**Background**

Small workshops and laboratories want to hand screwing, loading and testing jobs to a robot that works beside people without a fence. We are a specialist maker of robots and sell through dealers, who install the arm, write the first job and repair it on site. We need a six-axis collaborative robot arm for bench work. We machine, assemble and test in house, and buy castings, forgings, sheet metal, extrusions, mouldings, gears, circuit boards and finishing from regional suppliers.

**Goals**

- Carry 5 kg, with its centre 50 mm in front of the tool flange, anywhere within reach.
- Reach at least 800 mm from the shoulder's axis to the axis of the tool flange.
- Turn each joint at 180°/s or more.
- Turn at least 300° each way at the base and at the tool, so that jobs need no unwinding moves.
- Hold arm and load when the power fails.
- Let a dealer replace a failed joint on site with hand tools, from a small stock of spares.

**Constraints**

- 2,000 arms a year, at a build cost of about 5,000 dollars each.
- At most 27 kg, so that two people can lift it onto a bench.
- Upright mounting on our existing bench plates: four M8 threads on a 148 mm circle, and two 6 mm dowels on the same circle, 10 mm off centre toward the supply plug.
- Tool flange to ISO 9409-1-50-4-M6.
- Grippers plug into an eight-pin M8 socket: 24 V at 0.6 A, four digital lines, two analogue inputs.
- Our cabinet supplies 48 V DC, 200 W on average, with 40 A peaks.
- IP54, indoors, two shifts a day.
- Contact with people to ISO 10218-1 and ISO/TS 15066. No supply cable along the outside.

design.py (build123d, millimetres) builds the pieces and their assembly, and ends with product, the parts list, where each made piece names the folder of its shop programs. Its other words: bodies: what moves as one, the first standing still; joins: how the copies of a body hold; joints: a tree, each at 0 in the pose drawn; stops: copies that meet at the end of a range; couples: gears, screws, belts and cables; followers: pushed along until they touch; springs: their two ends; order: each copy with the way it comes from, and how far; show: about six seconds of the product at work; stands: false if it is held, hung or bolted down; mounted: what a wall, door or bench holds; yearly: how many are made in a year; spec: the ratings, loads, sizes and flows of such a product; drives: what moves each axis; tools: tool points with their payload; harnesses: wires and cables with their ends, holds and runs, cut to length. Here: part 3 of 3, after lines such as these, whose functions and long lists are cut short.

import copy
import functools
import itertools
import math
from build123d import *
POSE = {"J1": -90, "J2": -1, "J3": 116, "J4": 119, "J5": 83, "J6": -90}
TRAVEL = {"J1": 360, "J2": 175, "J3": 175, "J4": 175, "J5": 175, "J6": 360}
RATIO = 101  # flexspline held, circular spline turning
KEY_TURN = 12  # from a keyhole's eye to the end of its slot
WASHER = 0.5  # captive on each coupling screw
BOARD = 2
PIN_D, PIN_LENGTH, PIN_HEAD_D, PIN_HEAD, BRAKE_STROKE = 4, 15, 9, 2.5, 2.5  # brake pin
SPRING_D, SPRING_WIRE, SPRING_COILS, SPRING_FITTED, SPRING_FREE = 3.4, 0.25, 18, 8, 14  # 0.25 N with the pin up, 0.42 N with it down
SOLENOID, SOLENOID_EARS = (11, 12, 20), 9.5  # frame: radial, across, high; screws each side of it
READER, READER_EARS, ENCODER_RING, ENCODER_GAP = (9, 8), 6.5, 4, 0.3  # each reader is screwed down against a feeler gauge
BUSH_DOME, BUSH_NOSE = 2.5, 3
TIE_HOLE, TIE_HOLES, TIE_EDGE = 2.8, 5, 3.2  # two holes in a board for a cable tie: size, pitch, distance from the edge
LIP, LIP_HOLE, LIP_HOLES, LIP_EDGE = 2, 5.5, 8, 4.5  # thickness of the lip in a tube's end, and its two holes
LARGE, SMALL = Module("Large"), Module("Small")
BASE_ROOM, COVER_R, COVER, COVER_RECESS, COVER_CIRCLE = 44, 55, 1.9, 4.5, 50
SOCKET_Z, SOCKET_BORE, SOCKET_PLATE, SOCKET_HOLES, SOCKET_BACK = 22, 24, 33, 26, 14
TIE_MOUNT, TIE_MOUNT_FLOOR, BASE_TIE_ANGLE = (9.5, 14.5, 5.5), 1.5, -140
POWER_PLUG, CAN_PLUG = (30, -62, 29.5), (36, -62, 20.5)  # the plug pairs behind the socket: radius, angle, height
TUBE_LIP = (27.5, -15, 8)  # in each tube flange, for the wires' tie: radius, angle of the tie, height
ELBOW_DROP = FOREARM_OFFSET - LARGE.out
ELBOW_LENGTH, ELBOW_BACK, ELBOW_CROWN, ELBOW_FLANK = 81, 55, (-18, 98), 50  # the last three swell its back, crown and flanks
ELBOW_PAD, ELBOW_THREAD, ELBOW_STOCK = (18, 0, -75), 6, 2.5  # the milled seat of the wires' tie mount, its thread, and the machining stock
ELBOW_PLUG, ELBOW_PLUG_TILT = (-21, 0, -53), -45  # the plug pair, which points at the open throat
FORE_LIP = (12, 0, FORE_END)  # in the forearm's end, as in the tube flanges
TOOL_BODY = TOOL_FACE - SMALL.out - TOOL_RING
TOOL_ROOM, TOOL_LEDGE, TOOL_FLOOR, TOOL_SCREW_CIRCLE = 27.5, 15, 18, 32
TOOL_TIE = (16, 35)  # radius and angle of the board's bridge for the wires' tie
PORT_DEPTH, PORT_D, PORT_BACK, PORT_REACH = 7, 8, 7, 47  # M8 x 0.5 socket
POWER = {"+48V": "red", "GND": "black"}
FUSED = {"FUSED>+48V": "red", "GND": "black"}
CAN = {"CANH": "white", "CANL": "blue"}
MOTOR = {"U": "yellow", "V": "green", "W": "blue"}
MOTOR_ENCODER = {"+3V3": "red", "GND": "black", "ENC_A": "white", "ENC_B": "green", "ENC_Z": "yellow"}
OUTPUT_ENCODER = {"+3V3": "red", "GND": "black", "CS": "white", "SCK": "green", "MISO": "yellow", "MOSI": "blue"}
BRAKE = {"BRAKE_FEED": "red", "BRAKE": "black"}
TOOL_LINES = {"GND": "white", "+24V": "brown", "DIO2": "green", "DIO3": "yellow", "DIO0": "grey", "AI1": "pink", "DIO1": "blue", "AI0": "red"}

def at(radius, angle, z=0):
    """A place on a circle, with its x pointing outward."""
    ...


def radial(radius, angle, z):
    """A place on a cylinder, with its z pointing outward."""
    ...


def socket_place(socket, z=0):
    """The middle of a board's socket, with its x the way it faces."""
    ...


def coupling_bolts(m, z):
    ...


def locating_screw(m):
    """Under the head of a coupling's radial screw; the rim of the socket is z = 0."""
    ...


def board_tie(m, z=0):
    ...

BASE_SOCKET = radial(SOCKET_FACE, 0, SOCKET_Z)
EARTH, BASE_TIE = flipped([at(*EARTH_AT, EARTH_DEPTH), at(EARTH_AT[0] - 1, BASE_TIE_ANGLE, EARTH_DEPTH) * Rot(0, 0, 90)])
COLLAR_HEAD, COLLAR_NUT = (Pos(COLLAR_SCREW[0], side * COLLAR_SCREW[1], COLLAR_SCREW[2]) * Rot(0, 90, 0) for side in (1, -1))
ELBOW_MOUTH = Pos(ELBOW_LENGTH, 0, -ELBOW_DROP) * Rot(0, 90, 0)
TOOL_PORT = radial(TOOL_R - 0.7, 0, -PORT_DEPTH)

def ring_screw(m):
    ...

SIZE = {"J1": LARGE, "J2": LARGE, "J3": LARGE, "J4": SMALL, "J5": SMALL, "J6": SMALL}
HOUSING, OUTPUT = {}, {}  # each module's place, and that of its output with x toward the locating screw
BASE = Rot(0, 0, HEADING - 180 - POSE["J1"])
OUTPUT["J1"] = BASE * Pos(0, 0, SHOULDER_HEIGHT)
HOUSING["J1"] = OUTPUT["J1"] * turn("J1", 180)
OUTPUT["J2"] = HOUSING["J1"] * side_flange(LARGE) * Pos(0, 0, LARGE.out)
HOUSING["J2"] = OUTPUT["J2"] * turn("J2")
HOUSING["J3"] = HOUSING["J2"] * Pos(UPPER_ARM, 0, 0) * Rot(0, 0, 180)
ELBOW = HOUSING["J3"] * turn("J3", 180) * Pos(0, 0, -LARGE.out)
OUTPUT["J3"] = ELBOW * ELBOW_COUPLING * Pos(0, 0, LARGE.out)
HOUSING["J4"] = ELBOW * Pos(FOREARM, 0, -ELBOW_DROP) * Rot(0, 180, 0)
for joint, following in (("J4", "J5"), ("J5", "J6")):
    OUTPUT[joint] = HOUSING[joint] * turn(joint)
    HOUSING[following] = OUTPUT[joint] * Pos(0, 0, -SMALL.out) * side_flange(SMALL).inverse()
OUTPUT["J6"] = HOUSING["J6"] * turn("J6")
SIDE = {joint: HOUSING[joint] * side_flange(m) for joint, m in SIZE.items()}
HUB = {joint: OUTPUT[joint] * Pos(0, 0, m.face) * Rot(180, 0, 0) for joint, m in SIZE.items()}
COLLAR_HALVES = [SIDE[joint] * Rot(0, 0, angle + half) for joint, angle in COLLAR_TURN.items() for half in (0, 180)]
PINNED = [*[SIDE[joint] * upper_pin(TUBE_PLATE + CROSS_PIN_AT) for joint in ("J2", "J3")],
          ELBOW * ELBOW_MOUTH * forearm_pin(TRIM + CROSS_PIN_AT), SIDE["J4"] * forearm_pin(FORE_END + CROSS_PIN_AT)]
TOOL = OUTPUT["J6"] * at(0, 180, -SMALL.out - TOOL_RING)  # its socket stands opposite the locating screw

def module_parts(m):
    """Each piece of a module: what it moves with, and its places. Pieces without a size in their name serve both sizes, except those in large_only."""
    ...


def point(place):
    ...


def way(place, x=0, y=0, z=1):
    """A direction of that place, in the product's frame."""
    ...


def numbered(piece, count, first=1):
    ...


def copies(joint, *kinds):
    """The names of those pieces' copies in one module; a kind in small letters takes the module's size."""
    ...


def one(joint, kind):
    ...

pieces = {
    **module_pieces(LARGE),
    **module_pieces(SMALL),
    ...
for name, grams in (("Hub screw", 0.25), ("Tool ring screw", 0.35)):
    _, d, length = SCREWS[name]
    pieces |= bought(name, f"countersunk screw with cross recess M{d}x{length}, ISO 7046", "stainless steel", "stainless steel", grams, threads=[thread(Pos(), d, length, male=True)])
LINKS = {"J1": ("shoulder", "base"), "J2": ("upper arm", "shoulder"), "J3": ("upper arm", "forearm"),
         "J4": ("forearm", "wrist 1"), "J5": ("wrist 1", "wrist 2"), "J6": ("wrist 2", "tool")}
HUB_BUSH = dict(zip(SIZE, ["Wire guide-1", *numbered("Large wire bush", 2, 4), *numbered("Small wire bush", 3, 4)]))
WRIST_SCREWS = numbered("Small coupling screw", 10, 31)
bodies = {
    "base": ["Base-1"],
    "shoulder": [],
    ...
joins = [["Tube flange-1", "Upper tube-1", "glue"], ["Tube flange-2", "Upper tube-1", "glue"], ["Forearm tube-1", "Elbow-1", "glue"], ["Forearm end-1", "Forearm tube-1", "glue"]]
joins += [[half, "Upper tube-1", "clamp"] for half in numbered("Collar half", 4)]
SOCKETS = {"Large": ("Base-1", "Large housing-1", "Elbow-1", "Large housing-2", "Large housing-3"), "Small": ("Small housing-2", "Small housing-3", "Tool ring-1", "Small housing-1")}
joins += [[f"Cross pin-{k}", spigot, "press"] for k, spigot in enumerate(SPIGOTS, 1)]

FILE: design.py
joins += [[f"{n} stop pin-{k}", socket, "press"] for n, sockets in SOCKETS.items() for k, socket in enumerate(sockets, 1)]
# The brake wheel has no join: it is a slip clutch, held between the two thrust washers by friction alone.
MODULE_JOINS = [("seal", "housing", "press"), ("stator", "housing", "glue"), ("magnet rotor", "rotor shaft", "glue"), ("wave generator", "rotor shaft", "press"),
                ("rear bearing inner", "rotor shaft", "press"), ("rear bearing outer", "carrier", "glue"), ("front bearing outer", "wave generator", "press"),
                ("tail bearing outer", "rotor shaft", "press"), ("output shaft", "shaft hub", "glue"), ("motor encoder ring", "rotor shaft", "glue"),
                ("wire bush", "drive board", "snap"), ("circlip", "rotor shaft", "snap")]  # the circlip is spread with pliers and let into its groove
joints, couples, followers, drives, stops, springs = [], [], [], [], [], []
for joint, m in SIZE.items():
    case, output = LINKS[joint]
    rotor, brake, plunger = f"{joint} rotor", f"{joint} brake pin", f"{joint} plunger"
    carried_by = {"housing": case, "output": output, "rotor": rotor, "pin": brake, "plunger": plunger}
    for piece, (role, _) in module_parts(m).items():
        bodies.setdefault(carried_by[role], []).extend(copies(joint, piece))
    bodies[output].append(HUB_BUSH[joint])
    joins.append([HUB_BUSH[joint], one(joint, "shaft hub"), "snap"])
    joins += [[one(joint, a), one(joint, b), how] for a, b, how in MODULE_JOINS]
    if m.cushioned:
        joins += [[*copies(joint, "Brake cushion", "Brake sleeve"), "overmould"], [*copies(joint, "Brake cushion", "housing"), "press"]]
    if m is LARGE:
        joins.append([*copies(joint, "Heat pad", "carrier"), "glue"])
    sense = -1 if joint in ("J1", "J2") else 1  # these two stand on their outputs
    on, moves = (case, output)[::sense]
    axis = {"at": point(HOUSING[joint] * Pos(0, 0, m.race_at + m.race / 2)), "axis": way(HOUSING[joint])}
    joints += [
        {"name": joint, "type": "hinge", "on": on, "moves": moves, **axis, "range": [-TRAVEL[joint] - POSE[joint], TRAVEL[joint] - POSE[joint]]},
        {"name": rotor, "type": "hinge", "on": case, "moves": rotor, **axis},
        *[{"name": name, "type": "slide", "on": case, "moves": name, "at": point(HOUSING[joint] * at(*m.pin, z)), "axis": axis["axis"], "range": [0, BRAKE_STROKE]}
          for name, z in ((brake, m.deck - PIN_LENGTH / 2), (plunger, m.shelf))],
    ]
    # The coil pushes the plunger down only while the brake is released; without current the spring lifts pin and plunger together
    followers.append({"joint": plunger, "between": copies(joint, "Solenoid plunger", "Brake pin"), "toward": -1})
    couples.append({"follows": rotor, "drive": joint, "ratio": sense * RATIO, "between": copies(joint, "wave generator", "circular spline"), "unit": True})
    drives.append({"joint": joint, "by": copies(joint, "stator", "magnet rotor"), "rated": m.rated, "peak": m.peak, "speed": m.speed, "brake": True})
    stops += [{"joint": brake, "at": 0, "between": copies(joint, "Brake pin", "Brake sleeve" if m.cushioned else "housing")},
              {"joint": brake, "at": BRAKE_STROKE, "between": copies(joint, "Brake pin", "Brake solenoid")}]
    seat = HOUSING[joint] * at(*m.pin, m.deck - PIN_LENGTH)
    springs.append({"copy": one(joint, "Brake spring"), "from": [case, point(seat * Pos(0, 0, -SPRING_FITTED))], "to": [brake, point(seat)]})


def put(names, place, travel, **more):
    """A step of the order: those copies come down that place's z, or up it if travel is negative."""
    return {"put": [names] if isinstance(names, str) else names, "from": way(place, z=math.copysign(1, travel)), "travel": abs(travel), **more}


def twisted_on(group, place, travel):
    """Closes a keyhole coupling: the flange comes from above, the socket from below."""
    return put(group, place, travel, turn={"at": point(place), "axis": way(place), "angle": -math.copysign(KEY_TURN, travel)})


def module_steps(joint):
    def fit(travel, *kinds):
        return put(copies(joint, *kinds), HOUSING[joint], travel)

    def start(kind):
        return {"put": copies(joint, kind)}

    def sealed(kind, o_ring, travel):
        """The greased O-ring is put into its groove first."""
        return {"group": f"{joint} {kind}", "steps": [start(kind), fit(20, o_ring)]}, put(f"@{joint} {kind}", HOUSING[joint], travel)

    low_washer, top_washer = copies(joint, "thrust washer")
    guide, pad = [], []
    if SIZE[joint] is LARGE:
        guide = [{"group": f"{joint} pin guide", "steps": [start("Brake sleeve"), fit(20, "Brake cushion")]}, put(f"@{joint} pin guide", HOUSING[joint], 80)]
        pad = [fit(30, "Heat pad")]
    return {"group": joint, "steps": [
        start("housing"), fit(-40, "seal"), fit(100, "stator", "windings"), *guide, fit(80, "Brake spring"), fit(80, "Brake pin"),
        {"group": f"{joint} motor shaft", "steps": [
            start("rotor shaft"), fit(-90, "magnet rotor"), fit(40, "wave washer"), put(low_washer, HOUSING[joint], 40), fit(40, "brake wheel"), put(top_washer, HOUSING[joint], 40),
            fit(40, "circlip"),  # while a press holds the pack down; the wheel's slip torque is then checked
            fit(40, "rear bearing inner", "rear bearing outer"), fit(20, "tail bearing inner", "tail bearing outer")]},
        put(f"@{joint} motor shaft", HOUSING[joint], 140),
        fit(70, "carrier"), fit(70, "Carrier screw"), fit(60, "Brake solenoid", "Solenoid plunger"), fit(50, "Solenoid screw"),
        fit(-40, "brim O-ring"), fit(-60, "flexspline", "outer race", "inner race", "circular spline"), fit(-30, "clamp ring"), fit(-60, "clamp screw"),
        fit(-50, "wave generator"), fit(-20, "front bearing inner", "front bearing outer"),  # into the flexspline's open end, while the press backs the shaft's far end
        *sealed("keyhole flange", "spline O-ring", -30), fit(-40, "output screw"), *sealed("shaft hub", "hub O-ring", -40), fit(-20, "Hub screw"),
        fit(160, "output shaft"),  # its bond cures while the tail bearing centres it; it comes out again with the hub
        fit(50, "motor encoder ring"), fit(50, "output encoder ring"), put(copies(joint, "Encoder set screw"), OUTPUT[joint] * ring_screw(SIZE[joint]), 15),
        fit(50, "Motor encoder reader", "Output encoder reader"), fit(50, "Reader screw"),
        fit(50, "post"), fit(50, "standoff"), *pad, fit(40, "drive board"), fit(30, "Board screw"),
        fit(20, "wire bush"), put(HUB_BUSH[joint], HUB[joint], 20),
    ]}


def slid_in(name, place, *moves):
    """A step whose moves, from the piece's place outward, are given in that place's frame."""
    return {"put": [name], "path": [way(place, *move) for move in moves]}


def flange_screws(joint, first):
    return [slid_in(f"Flange screw-{k}", SIDE[joint] * place, (0, 0, 20), (20, 0, 0)) for k, place in enumerate(coupling_bolts(LARGE, 0), first)]


def collars():
    halves = list(enumerate(COLLAR_HALVES, 1))
    return [*[slid_in(f"Collar half-{k}", place, (0, 0, 40), (90, 0, 0)) for k, place in halves],
            *[put(f"Collar nut-{k}", place * COLLAR_NUT, 25) for k, place in halves],
            *[put(f"Collar screw-{k}", place * COLLAR_HEAD, 45) for k, place in halves]]


def bolts_in(joint):
    """The screws stand two turns out until the coupling is twisted shut, and a spanner then tightens them through the gap"""
    return put(copies(joint, "stop pin", "coupling screw"), OUTPUT[joint], 25)


def cross_pins(*numbers):
    """They go in while the glue is wet."""
    return [put(f"Cross pin-{k}", PINNED[k - 1], 15) for k in numbers]


def located(joint):
    return put(copies(joint, "Locating screw"), OUTPUT[joint] * locating_screw(SIZE[joint]), 10)


def banded(slide, band):
    """The slit ring is sprung open. The band is endless: it waits on the housing while the coupling is closed, and is then stretched over the ring"""
    return [{"put": [slide], "in_place": "opened"}, {"put": [band], "in_place": "opened"}]


def closed(joint):
    return [*banded(*copies(joint, "sliding ring", "band")), *[put(copies(joint, kind), HOUSING[joint], 60) for kind in ("gasket", "cap", "cap screw")]]

order = [
    {"put": ["Base-1"]},
    {"group": "base socket", "steps": [{"put": ["Base socket-1"]}]},  # its leads are soldered and sleeved on the bench
    put("@base socket", BASE * BASE_SOCKET, 30), put(numbered("Socket screw", 4), BASE * BASE_SOCKET, 30), put("Base socket cap-1", BASE * BASE_SOCKET, 20),
    *[put(name, BASE, -50) for name in ("Earth washer-1", "Earth screw-1", "Tie mount-1", "Tie mount screw-1")],
    bolts_in("J1"), module_steps("J1"), twisted_on("@J1", OUTPUT["J1"], 40), located("J1"),
    bolts_in("J2"), module_steps("J2"), twisted_on("@J2", OUTPUT["J2"], 40), located("J2"),
    {"group": "upper tube", "steps": [{"put": ["Upper tube-1"]}, put("Tube flange-1", SIDE["J2"], -50), put("Tube flange-2", SIDE["J3"], -50), *cross_pins(1, 2)]},
    put("Large stop pin-4", SIDE["J2"], 25), put("@upper tube", SIDE["J2"], 30), *flange_screws("J2", 1), put("Locating screw-7", SIDE["J2"] * locating_screw(LARGE), 10),
    {"group": "J3", "steps": [*module_steps("J3")["steps"], put("Large stop pin-5", SIDE["J3"], 25)]},
    put("@J3", SIDE["J3"], -30), *flange_screws("J3", 11), put("Locating screw-8", SIDE["J3"] * locating_screw(LARGE), 10),
    {"group": "forearm tube", "steps": [
        {"put": ["Elbow-1"]}, put("Tie mount-2", ELBOW, 90), put("Tie mount screw-2", ELBOW, 90),
        *[put(name, ELBOW * ELBOW_MOUTH, 40) for name in ("Trim ring-1", "Forearm tube-1", "Forearm end-1")], *cross_pins(3, 4), bolts_in("J3")]},
    twisted_on("@forearm tube", OUTPUT["J3"], -40), located("J3"),
    {"group": "J4", "steps": [*module_steps("J4")["steps"], put(["Small stop pin-4", *WRIST_SCREWS], SIDE["J4"], 25)]},
    twisted_on("@J4", SIDE["J4"], -30), put("Locating screw-9", SIDE["J4"] * locating_screw(SMALL), 10),
    {"group": "J5", "steps": [*module_steps("J5")["steps"], bolts_in("J4")]}, twisted_on("@J5", OUTPUT["J4"], -30), located("J4"),
    {"group": "J6", "steps": [*module_steps("J6")["steps"], bolts_in("J5")]}, twisted_on("@J6", OUTPUT["J5"], -30), located("J5"),
    {"group": "tool end", "steps": [
        {"put": ["Tool flange-1"]}, put("Tool board-1", TOOL, 30), put(numbered("Tool board screw", 3), TOOL, 30),
        put("Tool socket-1", TOOL * TOOL_PORT, 20), put("Tool socket cap-1", TOOL * TOOL_PORT, 20),
        put("Tool ring-1", TOOL, 20), put(numbered("Tool ring screw", 12), TOOL, 25), bolts_in("J6")]},
    twisted_on("@tool end", OUTPUT["J6"], -30), located("J6"),
    put("Base cover-1", BASE, -20), put(numbered("Cover screw", 4), BASE, -20),
    *collars(),
    *banded("Small sliding ring-4", "Small band-4"),
    *[step for joint in SIZE for step in closed(joint)],
]

# Supply and signals
#   48 V from the cabinet, which limits it to 10 A without end and 40 A peak, enters at the base socket with CAN and earth. The cabinet's stop buttons have the
#     motors brake, then open its contactor. Its resistor takes the energy that comes back. Plug pairs part the bus in the base and in the elbow.
#   48 V and CAN run from board to board, through each hollow shaft and side flange, to the tool board, which ends the bus. Each wrist board fuses the thinner
#     wires behind it at 3.5 A.
#   Each drive board: bridge on 48 V to the motor (J5); 12 V, 0.6 A to the gate drivers; 3.3 V, 0.15 A to the processor, the motor encoder (J6) and the output
#     encoder (J7). The drives of J1 and J6 store which turn they are on.
#   The brake solenoid (J8) hangs on 48 V through a 0.5 A fuse and two transistors in series. The processor works one. The other opens by itself 0.1 s after the bus
#     has fallen under 39 V, whatever the processor does; in that time the drive brakes with its motor. It also opens if the coil is left on the full 48 V.
#   Tool board: 0, 12 or 24 V at 0.8 A, four digital lines and two analogue inputs to the M8 socket (J3).

BACKWARD = Rot(0, 180, 0)


def points(place, *spots):
    return [point(place * (Pos(spot) if isinstance(spot, tuple) else spot)) for spot in spots]


def on_board(joint, ref):
    """The large boards' terminals take ferrules, the small ones' bare wire."""
    sideways = {"out": way(HOUSING[joint] * socket_place(SIZE[joint].sockets[ref]), 1, 0, 0)}
    terminal = sideways if SIZE[joint] is LARGE else {"by": "screw", **sideways}
    more = {"J1": terminal, "J2": terminal, "J4": {"fitted_in_place": True}, "J5": sideways}
    return {"board": one(joint, "drive board"), "ref": ref, **more.get(ref, {})}


def wire_end(name, by, place, pitch):
    """The wires leave along the place's z, side by side along its y."""
    return {"on": name, "by": by, "at": point(place), "out": way(place), "row": way(place, y=1, z=0), "pitch": pitch}


def plug_pair(name, by, place, first, second):
    """Both halves of an inline pair that lies in that copy; the wires of the first leave along the place's z."""
    return [{"on": name, "by": by, "at": point(place), "out": way(place, z=side), "row": way(place, 1, 0, 0), "mates": mate} for side, mate in ((1, second), (-1, first))]


def harness(name, after, start, end, length, spots, colours, gauge, amps, **cover):
    return {"name": name, "after": after, "ends": {"a": start, "b": end}, "runs": [{"via": ["a", length, *spots, "b"], **cover}],
            "wires": [[net, f"a.{pin}", f"b.{pin}", f"{gauge} {colour}", amps] for pin, (net, colour) in enumerate(colours.items(), 1)]}


def module_leads(joint):
    """The motor's leads climb to the board's edge and are connected from outside; brake and encoders plug in from below."""
    m, place, after = SIZE[joint], HOUSING[joint], one(joint, "drive board")
    (motor_length, *lengths), back, lane = m.leads, m.reader_r + READER[0] / 2, m.wheel_r + 5
    leads = [harness(f"{joint} motor", one(joint, "windings"), wire_end(one(joint, "windings"), "lead", place * radial(m.stator_r - 2.2, m.motor_gate, m.stator_top + m.end_turns / 2), m.bolt - 1.5),
                     on_board(joint, "J5") | {"after": after}, motor_length, points(place, at(lane, m.motor_gate, m.deck - 0.5), at(lane, m.motor_gate, m.shelf - 7), at(lane, m.motor_gate, m.board_at - 8)), MOTOR, m.motor_wire, m.amps)]
    motor_reader, output_reader = (radial(back, angle, m.shelf + 3) for angle in m.reader_angles)
    solenoid = at(*m.pin, m.shelf + 5) * Pos(-3, 0) * radial(SOLENOID[1] / 2, 90, 0)
    thin = (("brake", "Brake solenoid", solenoid, "J8", BRAKE, "AWG28 PTFE", 0.07, [at(m.cap_circle - 6.5, 175, m.shelf + 4.5)]),
            ("motor encoder", "Motor encoder reader", motor_reader, "J6", MOTOR_ENCODER, "AWG30 PTFE", 0.05, [at(m.cap_circle - 6.5, m.reader_angles[0] + 28, m.shelf + 4)]),
            ("output encoder", "Output encoder reader", output_reader, "J7", OUTPUT_ENCODER, "AWG30 PTFE", 0.05, []))
    for (name, unit, start, ref, colours, gauge, amps, spots), length in zip(thin, lengths):
        leads.append(harness(f"{joint} {name}", after, wire_end(one(joint, unit), "lead", place * start, 1), on_board(joint, ref), length, points(place, *spots), colours, gauge, amps))
    return leads


# Each end of a link of the bus gives its branches (end, free length, way), the tie where they meet, and the bundle's way from there.


def tie(name, place):
    return {"tie": name, "at": point(place), "along": way(place)}


def edge_tie(name, m, holes, thickness, edge, slope):
    """Through two holes behind an edge, where the bundle slopes over it. holes: midway through the plate, with x toward the edge and z toward the bundle."""
    rise = edge * math.sin(math.radians(slope)) + thickness / 2 * math.cos(math.radians(slope)) + m.bundle_r
    return tie(name, holes * Rot(0, slope, 0) * Pos(0, 0, rise) * Rot(0, 90, 0))


def lip_tie(name, joint, lip):
    radius, angle, z = lip
    return edge_tie(name, SIZE[joint], SIDE[joint] * at(radius + LIP_EDGE, angle, z + LIP / 2) * BACKWARD, LIP, LIP_EDGE + 1, 45)


ON_MOUNT = Pos(0, 0, TIE_MOUNT[2] + LARGE.bundle_r) * Rot(0, 90, 0)
HOLDS = {
    "J2 flange": lip_tie("Tube flange-1", "J2", TUBE_LIP),
    "J3 flange": lip_tie("Tube flange-2", "J3", TUBE_LIP),
    "J4 flange": lip_tie("Forearm end-1", "J4", FORE_LIP),
    **{f"{joint} hub": tie(HUB_BUSH[joint], HUB[joint] * Pos(0, 0, BUSH_DOME + BUSH_NOSE / 2)) for joint in ("J2", "J3", "J4", "J5")},
}
POWER_PAIR = plug_pair("Base-1", "Mega-Fit 2", BASE * at(*POWER_PLUG) * radial(0, 90, 0), "Base power.b", "Bus base to J1.power b")
CAN_PAIR = plug_pair("Base-1", "JST SM 2", BASE * at(*CAN_PLUG) * radial(0, 90, 0), "Base CAN.b", "Bus base to J1.CAN b")
ELBOW_PAIR = [half | {"amps": 11} for half in plug_pair("Elbow-1", "Mini-Fit 2x2", ELBOW * Pos(ELBOW_PLUG) * Rot(0, ELBOW_PLUG_TILT, 0),
                                                       "Bus J3 to elbow.plug b", "Bus elbow to J4.plug a")]  # with high-current contacts


def through_shaft(joint, *onward):
    """From the board into its bush, where a tie grips the wires, and down the hollow shaft."""
    m, place = SIZE[joint], HOUSING[joint]
    nose = m.board_at + BOARD + BUSH_DOME + BUSH_NOSE / 2
    branches = {kind: (on_board(joint, ref), length, points(place, at(m.sockets[ref][0] / 3, m.sockets[ref][1], m.top - 8)))
                for kind, ref, length in zip(("power", "CAN"), ("J2", "J4"), m.shaft_branches)}
    return branches, tie(one(joint, "wire bush"), place * Pos(0, 0, nose)), [*points(place, (0, 0, m.tube_top), (0, 0, 0), (0, 0, m.gear_seat)), *onward]


def through_hub(joint):
    """J1 and J6 turn too far for a tie at the hub: their wires pass it with room, and end in a coil."""
    return through_shaft(joint, *points(HUB[joint], (0, 0, 0), (0, 0, BUSH_DOME + BUSH_NOSE)))


def through_window(joint, *onward):
    """From the board over its edge, where a tie takes all pull off terminal and plug, and down past the carrier to the side flange."""
    m, place = SIZE[joint], HOUSING[joint]
    holes = place * board_tie(m, m.board_at + BOARD / 2)
    branches = {kind: (on_board(joint, ref), length, spots) for kind, ref, length, spots in zip(("power", "CAN"), ("J1", "J3"), m.edge_branches, ([], points(holes, (-4, 4, 15))))}
    return branches, edge_tie(one(joint, "drive board"), m, holes, BOARD, TIE_EDGE, 15), [*points(place, at(m.wall_r - 3.8, 0.75 * m.bus_gate, m.shelf + 1)), *onward]


def to_hub(joint, depth):
    """On to the middle of the side flange; it turns that deep under the flange's ribs."""
    m, ribs = SIZE[joint], SIZE[joint].side - SIZE[joint].recess
    return through_window(joint, *points(HOUSING[joint], at(ribs - 4, m.bus_gate / 4, m.wheel_at), (ribs - depth, 0, m.wire_bore / 2)))


def elbow_loop():
    """The slack behind the hub's tie lets the forearm be plugged before it is coupled."""
    loop = [at(r, angle, z) for r, angle, z in ((37, 165, -28), (34, 130, -25), (30, 85, -30), (18, 55, -33))]
    return {"plug": (ELBOW_PAIR[0] | {"after": "@forearm tube"}, 120, points(ELBOW, *loop))}, HOLDS["J3 hub"], []


def from_elbow():
    return {"plug": (ELBOW_PAIR[1], 35, [])}, tie("Tie mount-2", ELBOW * Pos(ELBOW_PAD) * ON_MOUNT), points(ELBOW, (ELBOW_LENGTH, 0, -ELBOW_DROP))


def solder_cups(x, y, pitch):
    return wire_end("Base socket-1", "solder", BASE * BASE_SOCKET * Pos(x, y, -SOCKET_BACK) * BACKWARD, pitch)


def from_base():
    """Plugged to the socket's leads through the base's open floor, tied, and coiled round the axis, which takes up the twist."""
    coil = [at(r, BASE_TIE_ANGLE - 45 * k, z) for k, (r, z) in enumerate(((38, 24), (38, 19), (38, 13), (37, 9), (34, 8), (26, 9), (14, 17), (5, 30)), 1)]
    return {"power": (POWER_PAIR[1], 35, []), "CAN": (CAN_PAIR[1], 43, [])}, tie("Tie mount-1", BASE * BASE_TIE * ON_MOUNT), points(BASE, *coil)


def from_tool():
    """Tied to the board; a loop of slack takes part of the twist, and lets the tool end be plugged before it is coupled."""
    branches = {kind: ({"board": "Tool board-1", "ref": ref}, length, points(TOOL, spot)) for kind, ref, length, spot in (("power", "J1", 48, (-8, 4, 2)), ("CAN", "J2", 40, (-8, 14, 2)))}
    loop = [at(r, angle, z) for r, angle, z in ((19, 0, -3), (19, -45, -1), (15, -85, -3), (7, -110, -6))]
    return branches, tie("Tool board-1", TOOL * at(*TOOL_TIE, BOARD - TOOL_LEDGE + 1.7) * Rot(-90, 0, 0)), points(TOOL, *loop)


def bus(name, after, start, end, length, gauge, amps, power=POWER, **closed_at):
    """One link, tied at both ends. Its fine-stranded wires lie loose in the shaft, so that they twist alike both ways, and are tied with the joint at the middle of
    its travel; where nothing turns they are laid up. closed_at: for end a or b, the step that closes its coupling, while it is drawn through to be connected."""
    via = ["a", length, *start[-1], *end[-1][::-1], "b"]
    tied = [k for k, tag in enumerate(via) if isinstance(tag, str)]
    in_shaft = "wire bush" in start[1]["tie"]
    runs = [{"via": via[i : k + 1], **({} if in_shaft and not i else {"cover": "twisted"})} for i, k in itertools.pairwise(tied)]
    link, pins = {"name": f"Bus {name}", "after": after, "ends": {}, "holds": {via[k]: HOLDS[via[k]] for k in tied[1:-1]}, "runs": runs}, {"a": [], "b": []}
    cores = [(net, f"{wire} silicone {colour}", load) for colours, wire, load in ((power, gauge, amps), (CAN, "AWG26", 0.05)) for net, colour in colours.items()]
    for tag, (branches, meeting, _) in zip("ab", (start, end)):
        later = {"after": closed_at[tag]} if tag in closed_at else {}
        link["holds"][tag] = meeting | later
        for kind, (plug, free, spots) in branches.items():
            link["ends"][f"{kind} {tag}"] = plug | later
            link["runs"].append({"via": [f"{kind} {tag}", free, *spots, tag], **({"cover": "twisted"} if kind == "CAN" else {})})
            pins[tag] += [f"{kind} {tag}.{pin + 1}" for pin in range(len(cores) // len(branches))]
    return link | {"wires": [[net, a, b, wire, load] for (net, wire, load), a, b in zip(cores, pins["a"], pins["b"])]}


harnesses = [
    *[lead for joint in SIZE for lead in module_leads(joint)],
    harness("Base power", "Base socket-1", solder_cups(-4, 0, 6), POWER_PAIR[0], 50, [], POWER, "AWG16 silicone", 10),
    harness("Base CAN", "Base socket-1", solder_cups(4, 0, 6), CAN_PAIR[0], 56, [], CAN, "AWG26 silicone", 0.05, cover="twisted"),
    bus("base to J1", HUB_BUSH["J1"], through_hub("J1"), from_base(), 385, "AWG16", 10, b="@J1"),
    bus("J1 to J2", HUB_BUSH["J2"], through_shaft("J2", "J2 hub", 82), to_hub("J1", 11), 148, "AWG16", 8, b="@J2"),
    bus("J2 to J3", "Cross pin-2", through_window("J3", "J3 flange", 270), through_window("J2", 62, "J2 flange"), 62, "AWG16", 5, a="@J3", b="@upper tube"),
    bus("J3 to elbow", HUB_BUSH["J3"], through_shaft("J3"), elbow_loop(), 148, "AWG18", 3),
    bus("elbow to J4", "Cross pin-4", from_elbow(), through_window("J4", 47, "J4 flange"), 330, "AWG18", 3, b="@J4"),
    bus("J4 to J5", HUB_BUSH["J4"], through_shaft("J4", "J4 hub", 56), to_hub("J5", 9), 113, "AWG20", 2.2, FUSED, b="@J5"),
    bus("J5 to J6", HUB_BUSH["J5"], through_shaft("J5", "J5 hub", 56), to_hub("J6", 9), 113, "AWG20", 1.4, FUSED, b="@J6"),
    bus("J6 to tool", "@J6", through_hub("J6"), from_tool(), 185, "AWG24", 0.6, FUSED),
    harness("Earth", "Base socket-1", solder_cups(0, 7, 0),
            {"on": "Earth screw-1", "by": "ring M4", "at": point(BASE * EARTH * Pos(0, 0, WASHER)), "out": way(BASE * EARTH, -1, 0, 0), "row": way(BASE * EARTH), "after": "Earth screw-1"},
            66, points(BASE, (BASE_ROOM, 7, SOCKET_Z)), {"PE": "green-yellow"}, "AWG16 silicone", 0),
    harness("Tool socket", "Tool socket-1", wire_end("Tool socket-1", "lead", TOOL * TOOL_PORT * Pos(0, 0, -PORT_BACK) * BACKWARD, 0.6), {"board": "Tool board-1", "ref": "J3", "fitted_in_place": True},
            20, [], TOOL_LINES, "AWG28 PTFE", 0.8),
]

JOB = [  # J1 to J6, and seconds
    (-35, 18, -13, -89, 7, -35, 0.8),
    (-35, 34, -5, -66, 7, -35, 0.5),
    (-35, 18, -13, -89, 7, -35, 0.4),
    (-95, 5, -40, -120, -70, -150, 0.9),
    (-155, 26, -36, -104, 7, -180, 0.8),
    (-155, 33, -26, -86, 7, 180, 1.6),
    (-155, 26, -36, -104, 7, 180, 0.4),
    (0, 0, 0, 0, 0, 0, 1.2),
]

product = {
    "name": "I5 six-axis collaborative robot arm",
    "yearly": 2000,
    "pieces": pieces,
    "bodies": bodies,
    "joins": joins,
    "joints": joints,
    "couples": couples,
    "followers": followers,
    "drives": drives,
    "stops": stops,
    "springs": springs,
    "harnesses": harnesses,
    "order": order,
    "tools": [{"on": "Tool flange-1", "at": point(TOOL * Pos(0, 0, -TOOL_BODY)), "payload_kg": 5}],
    "show": [{"move": dict(zip(SIZE, angles)), "seconds": seconds} for *angles, seconds in JOB],
    "stands": False,
    "mounted": ["Base-1"],
    "spec": {"grams": 24000, "volts": 48, "watts": 200, "ip": 54, "mates": [["Tool flange-1", "PCD 50"], ["Base-1", "PCD 148"]]},
}
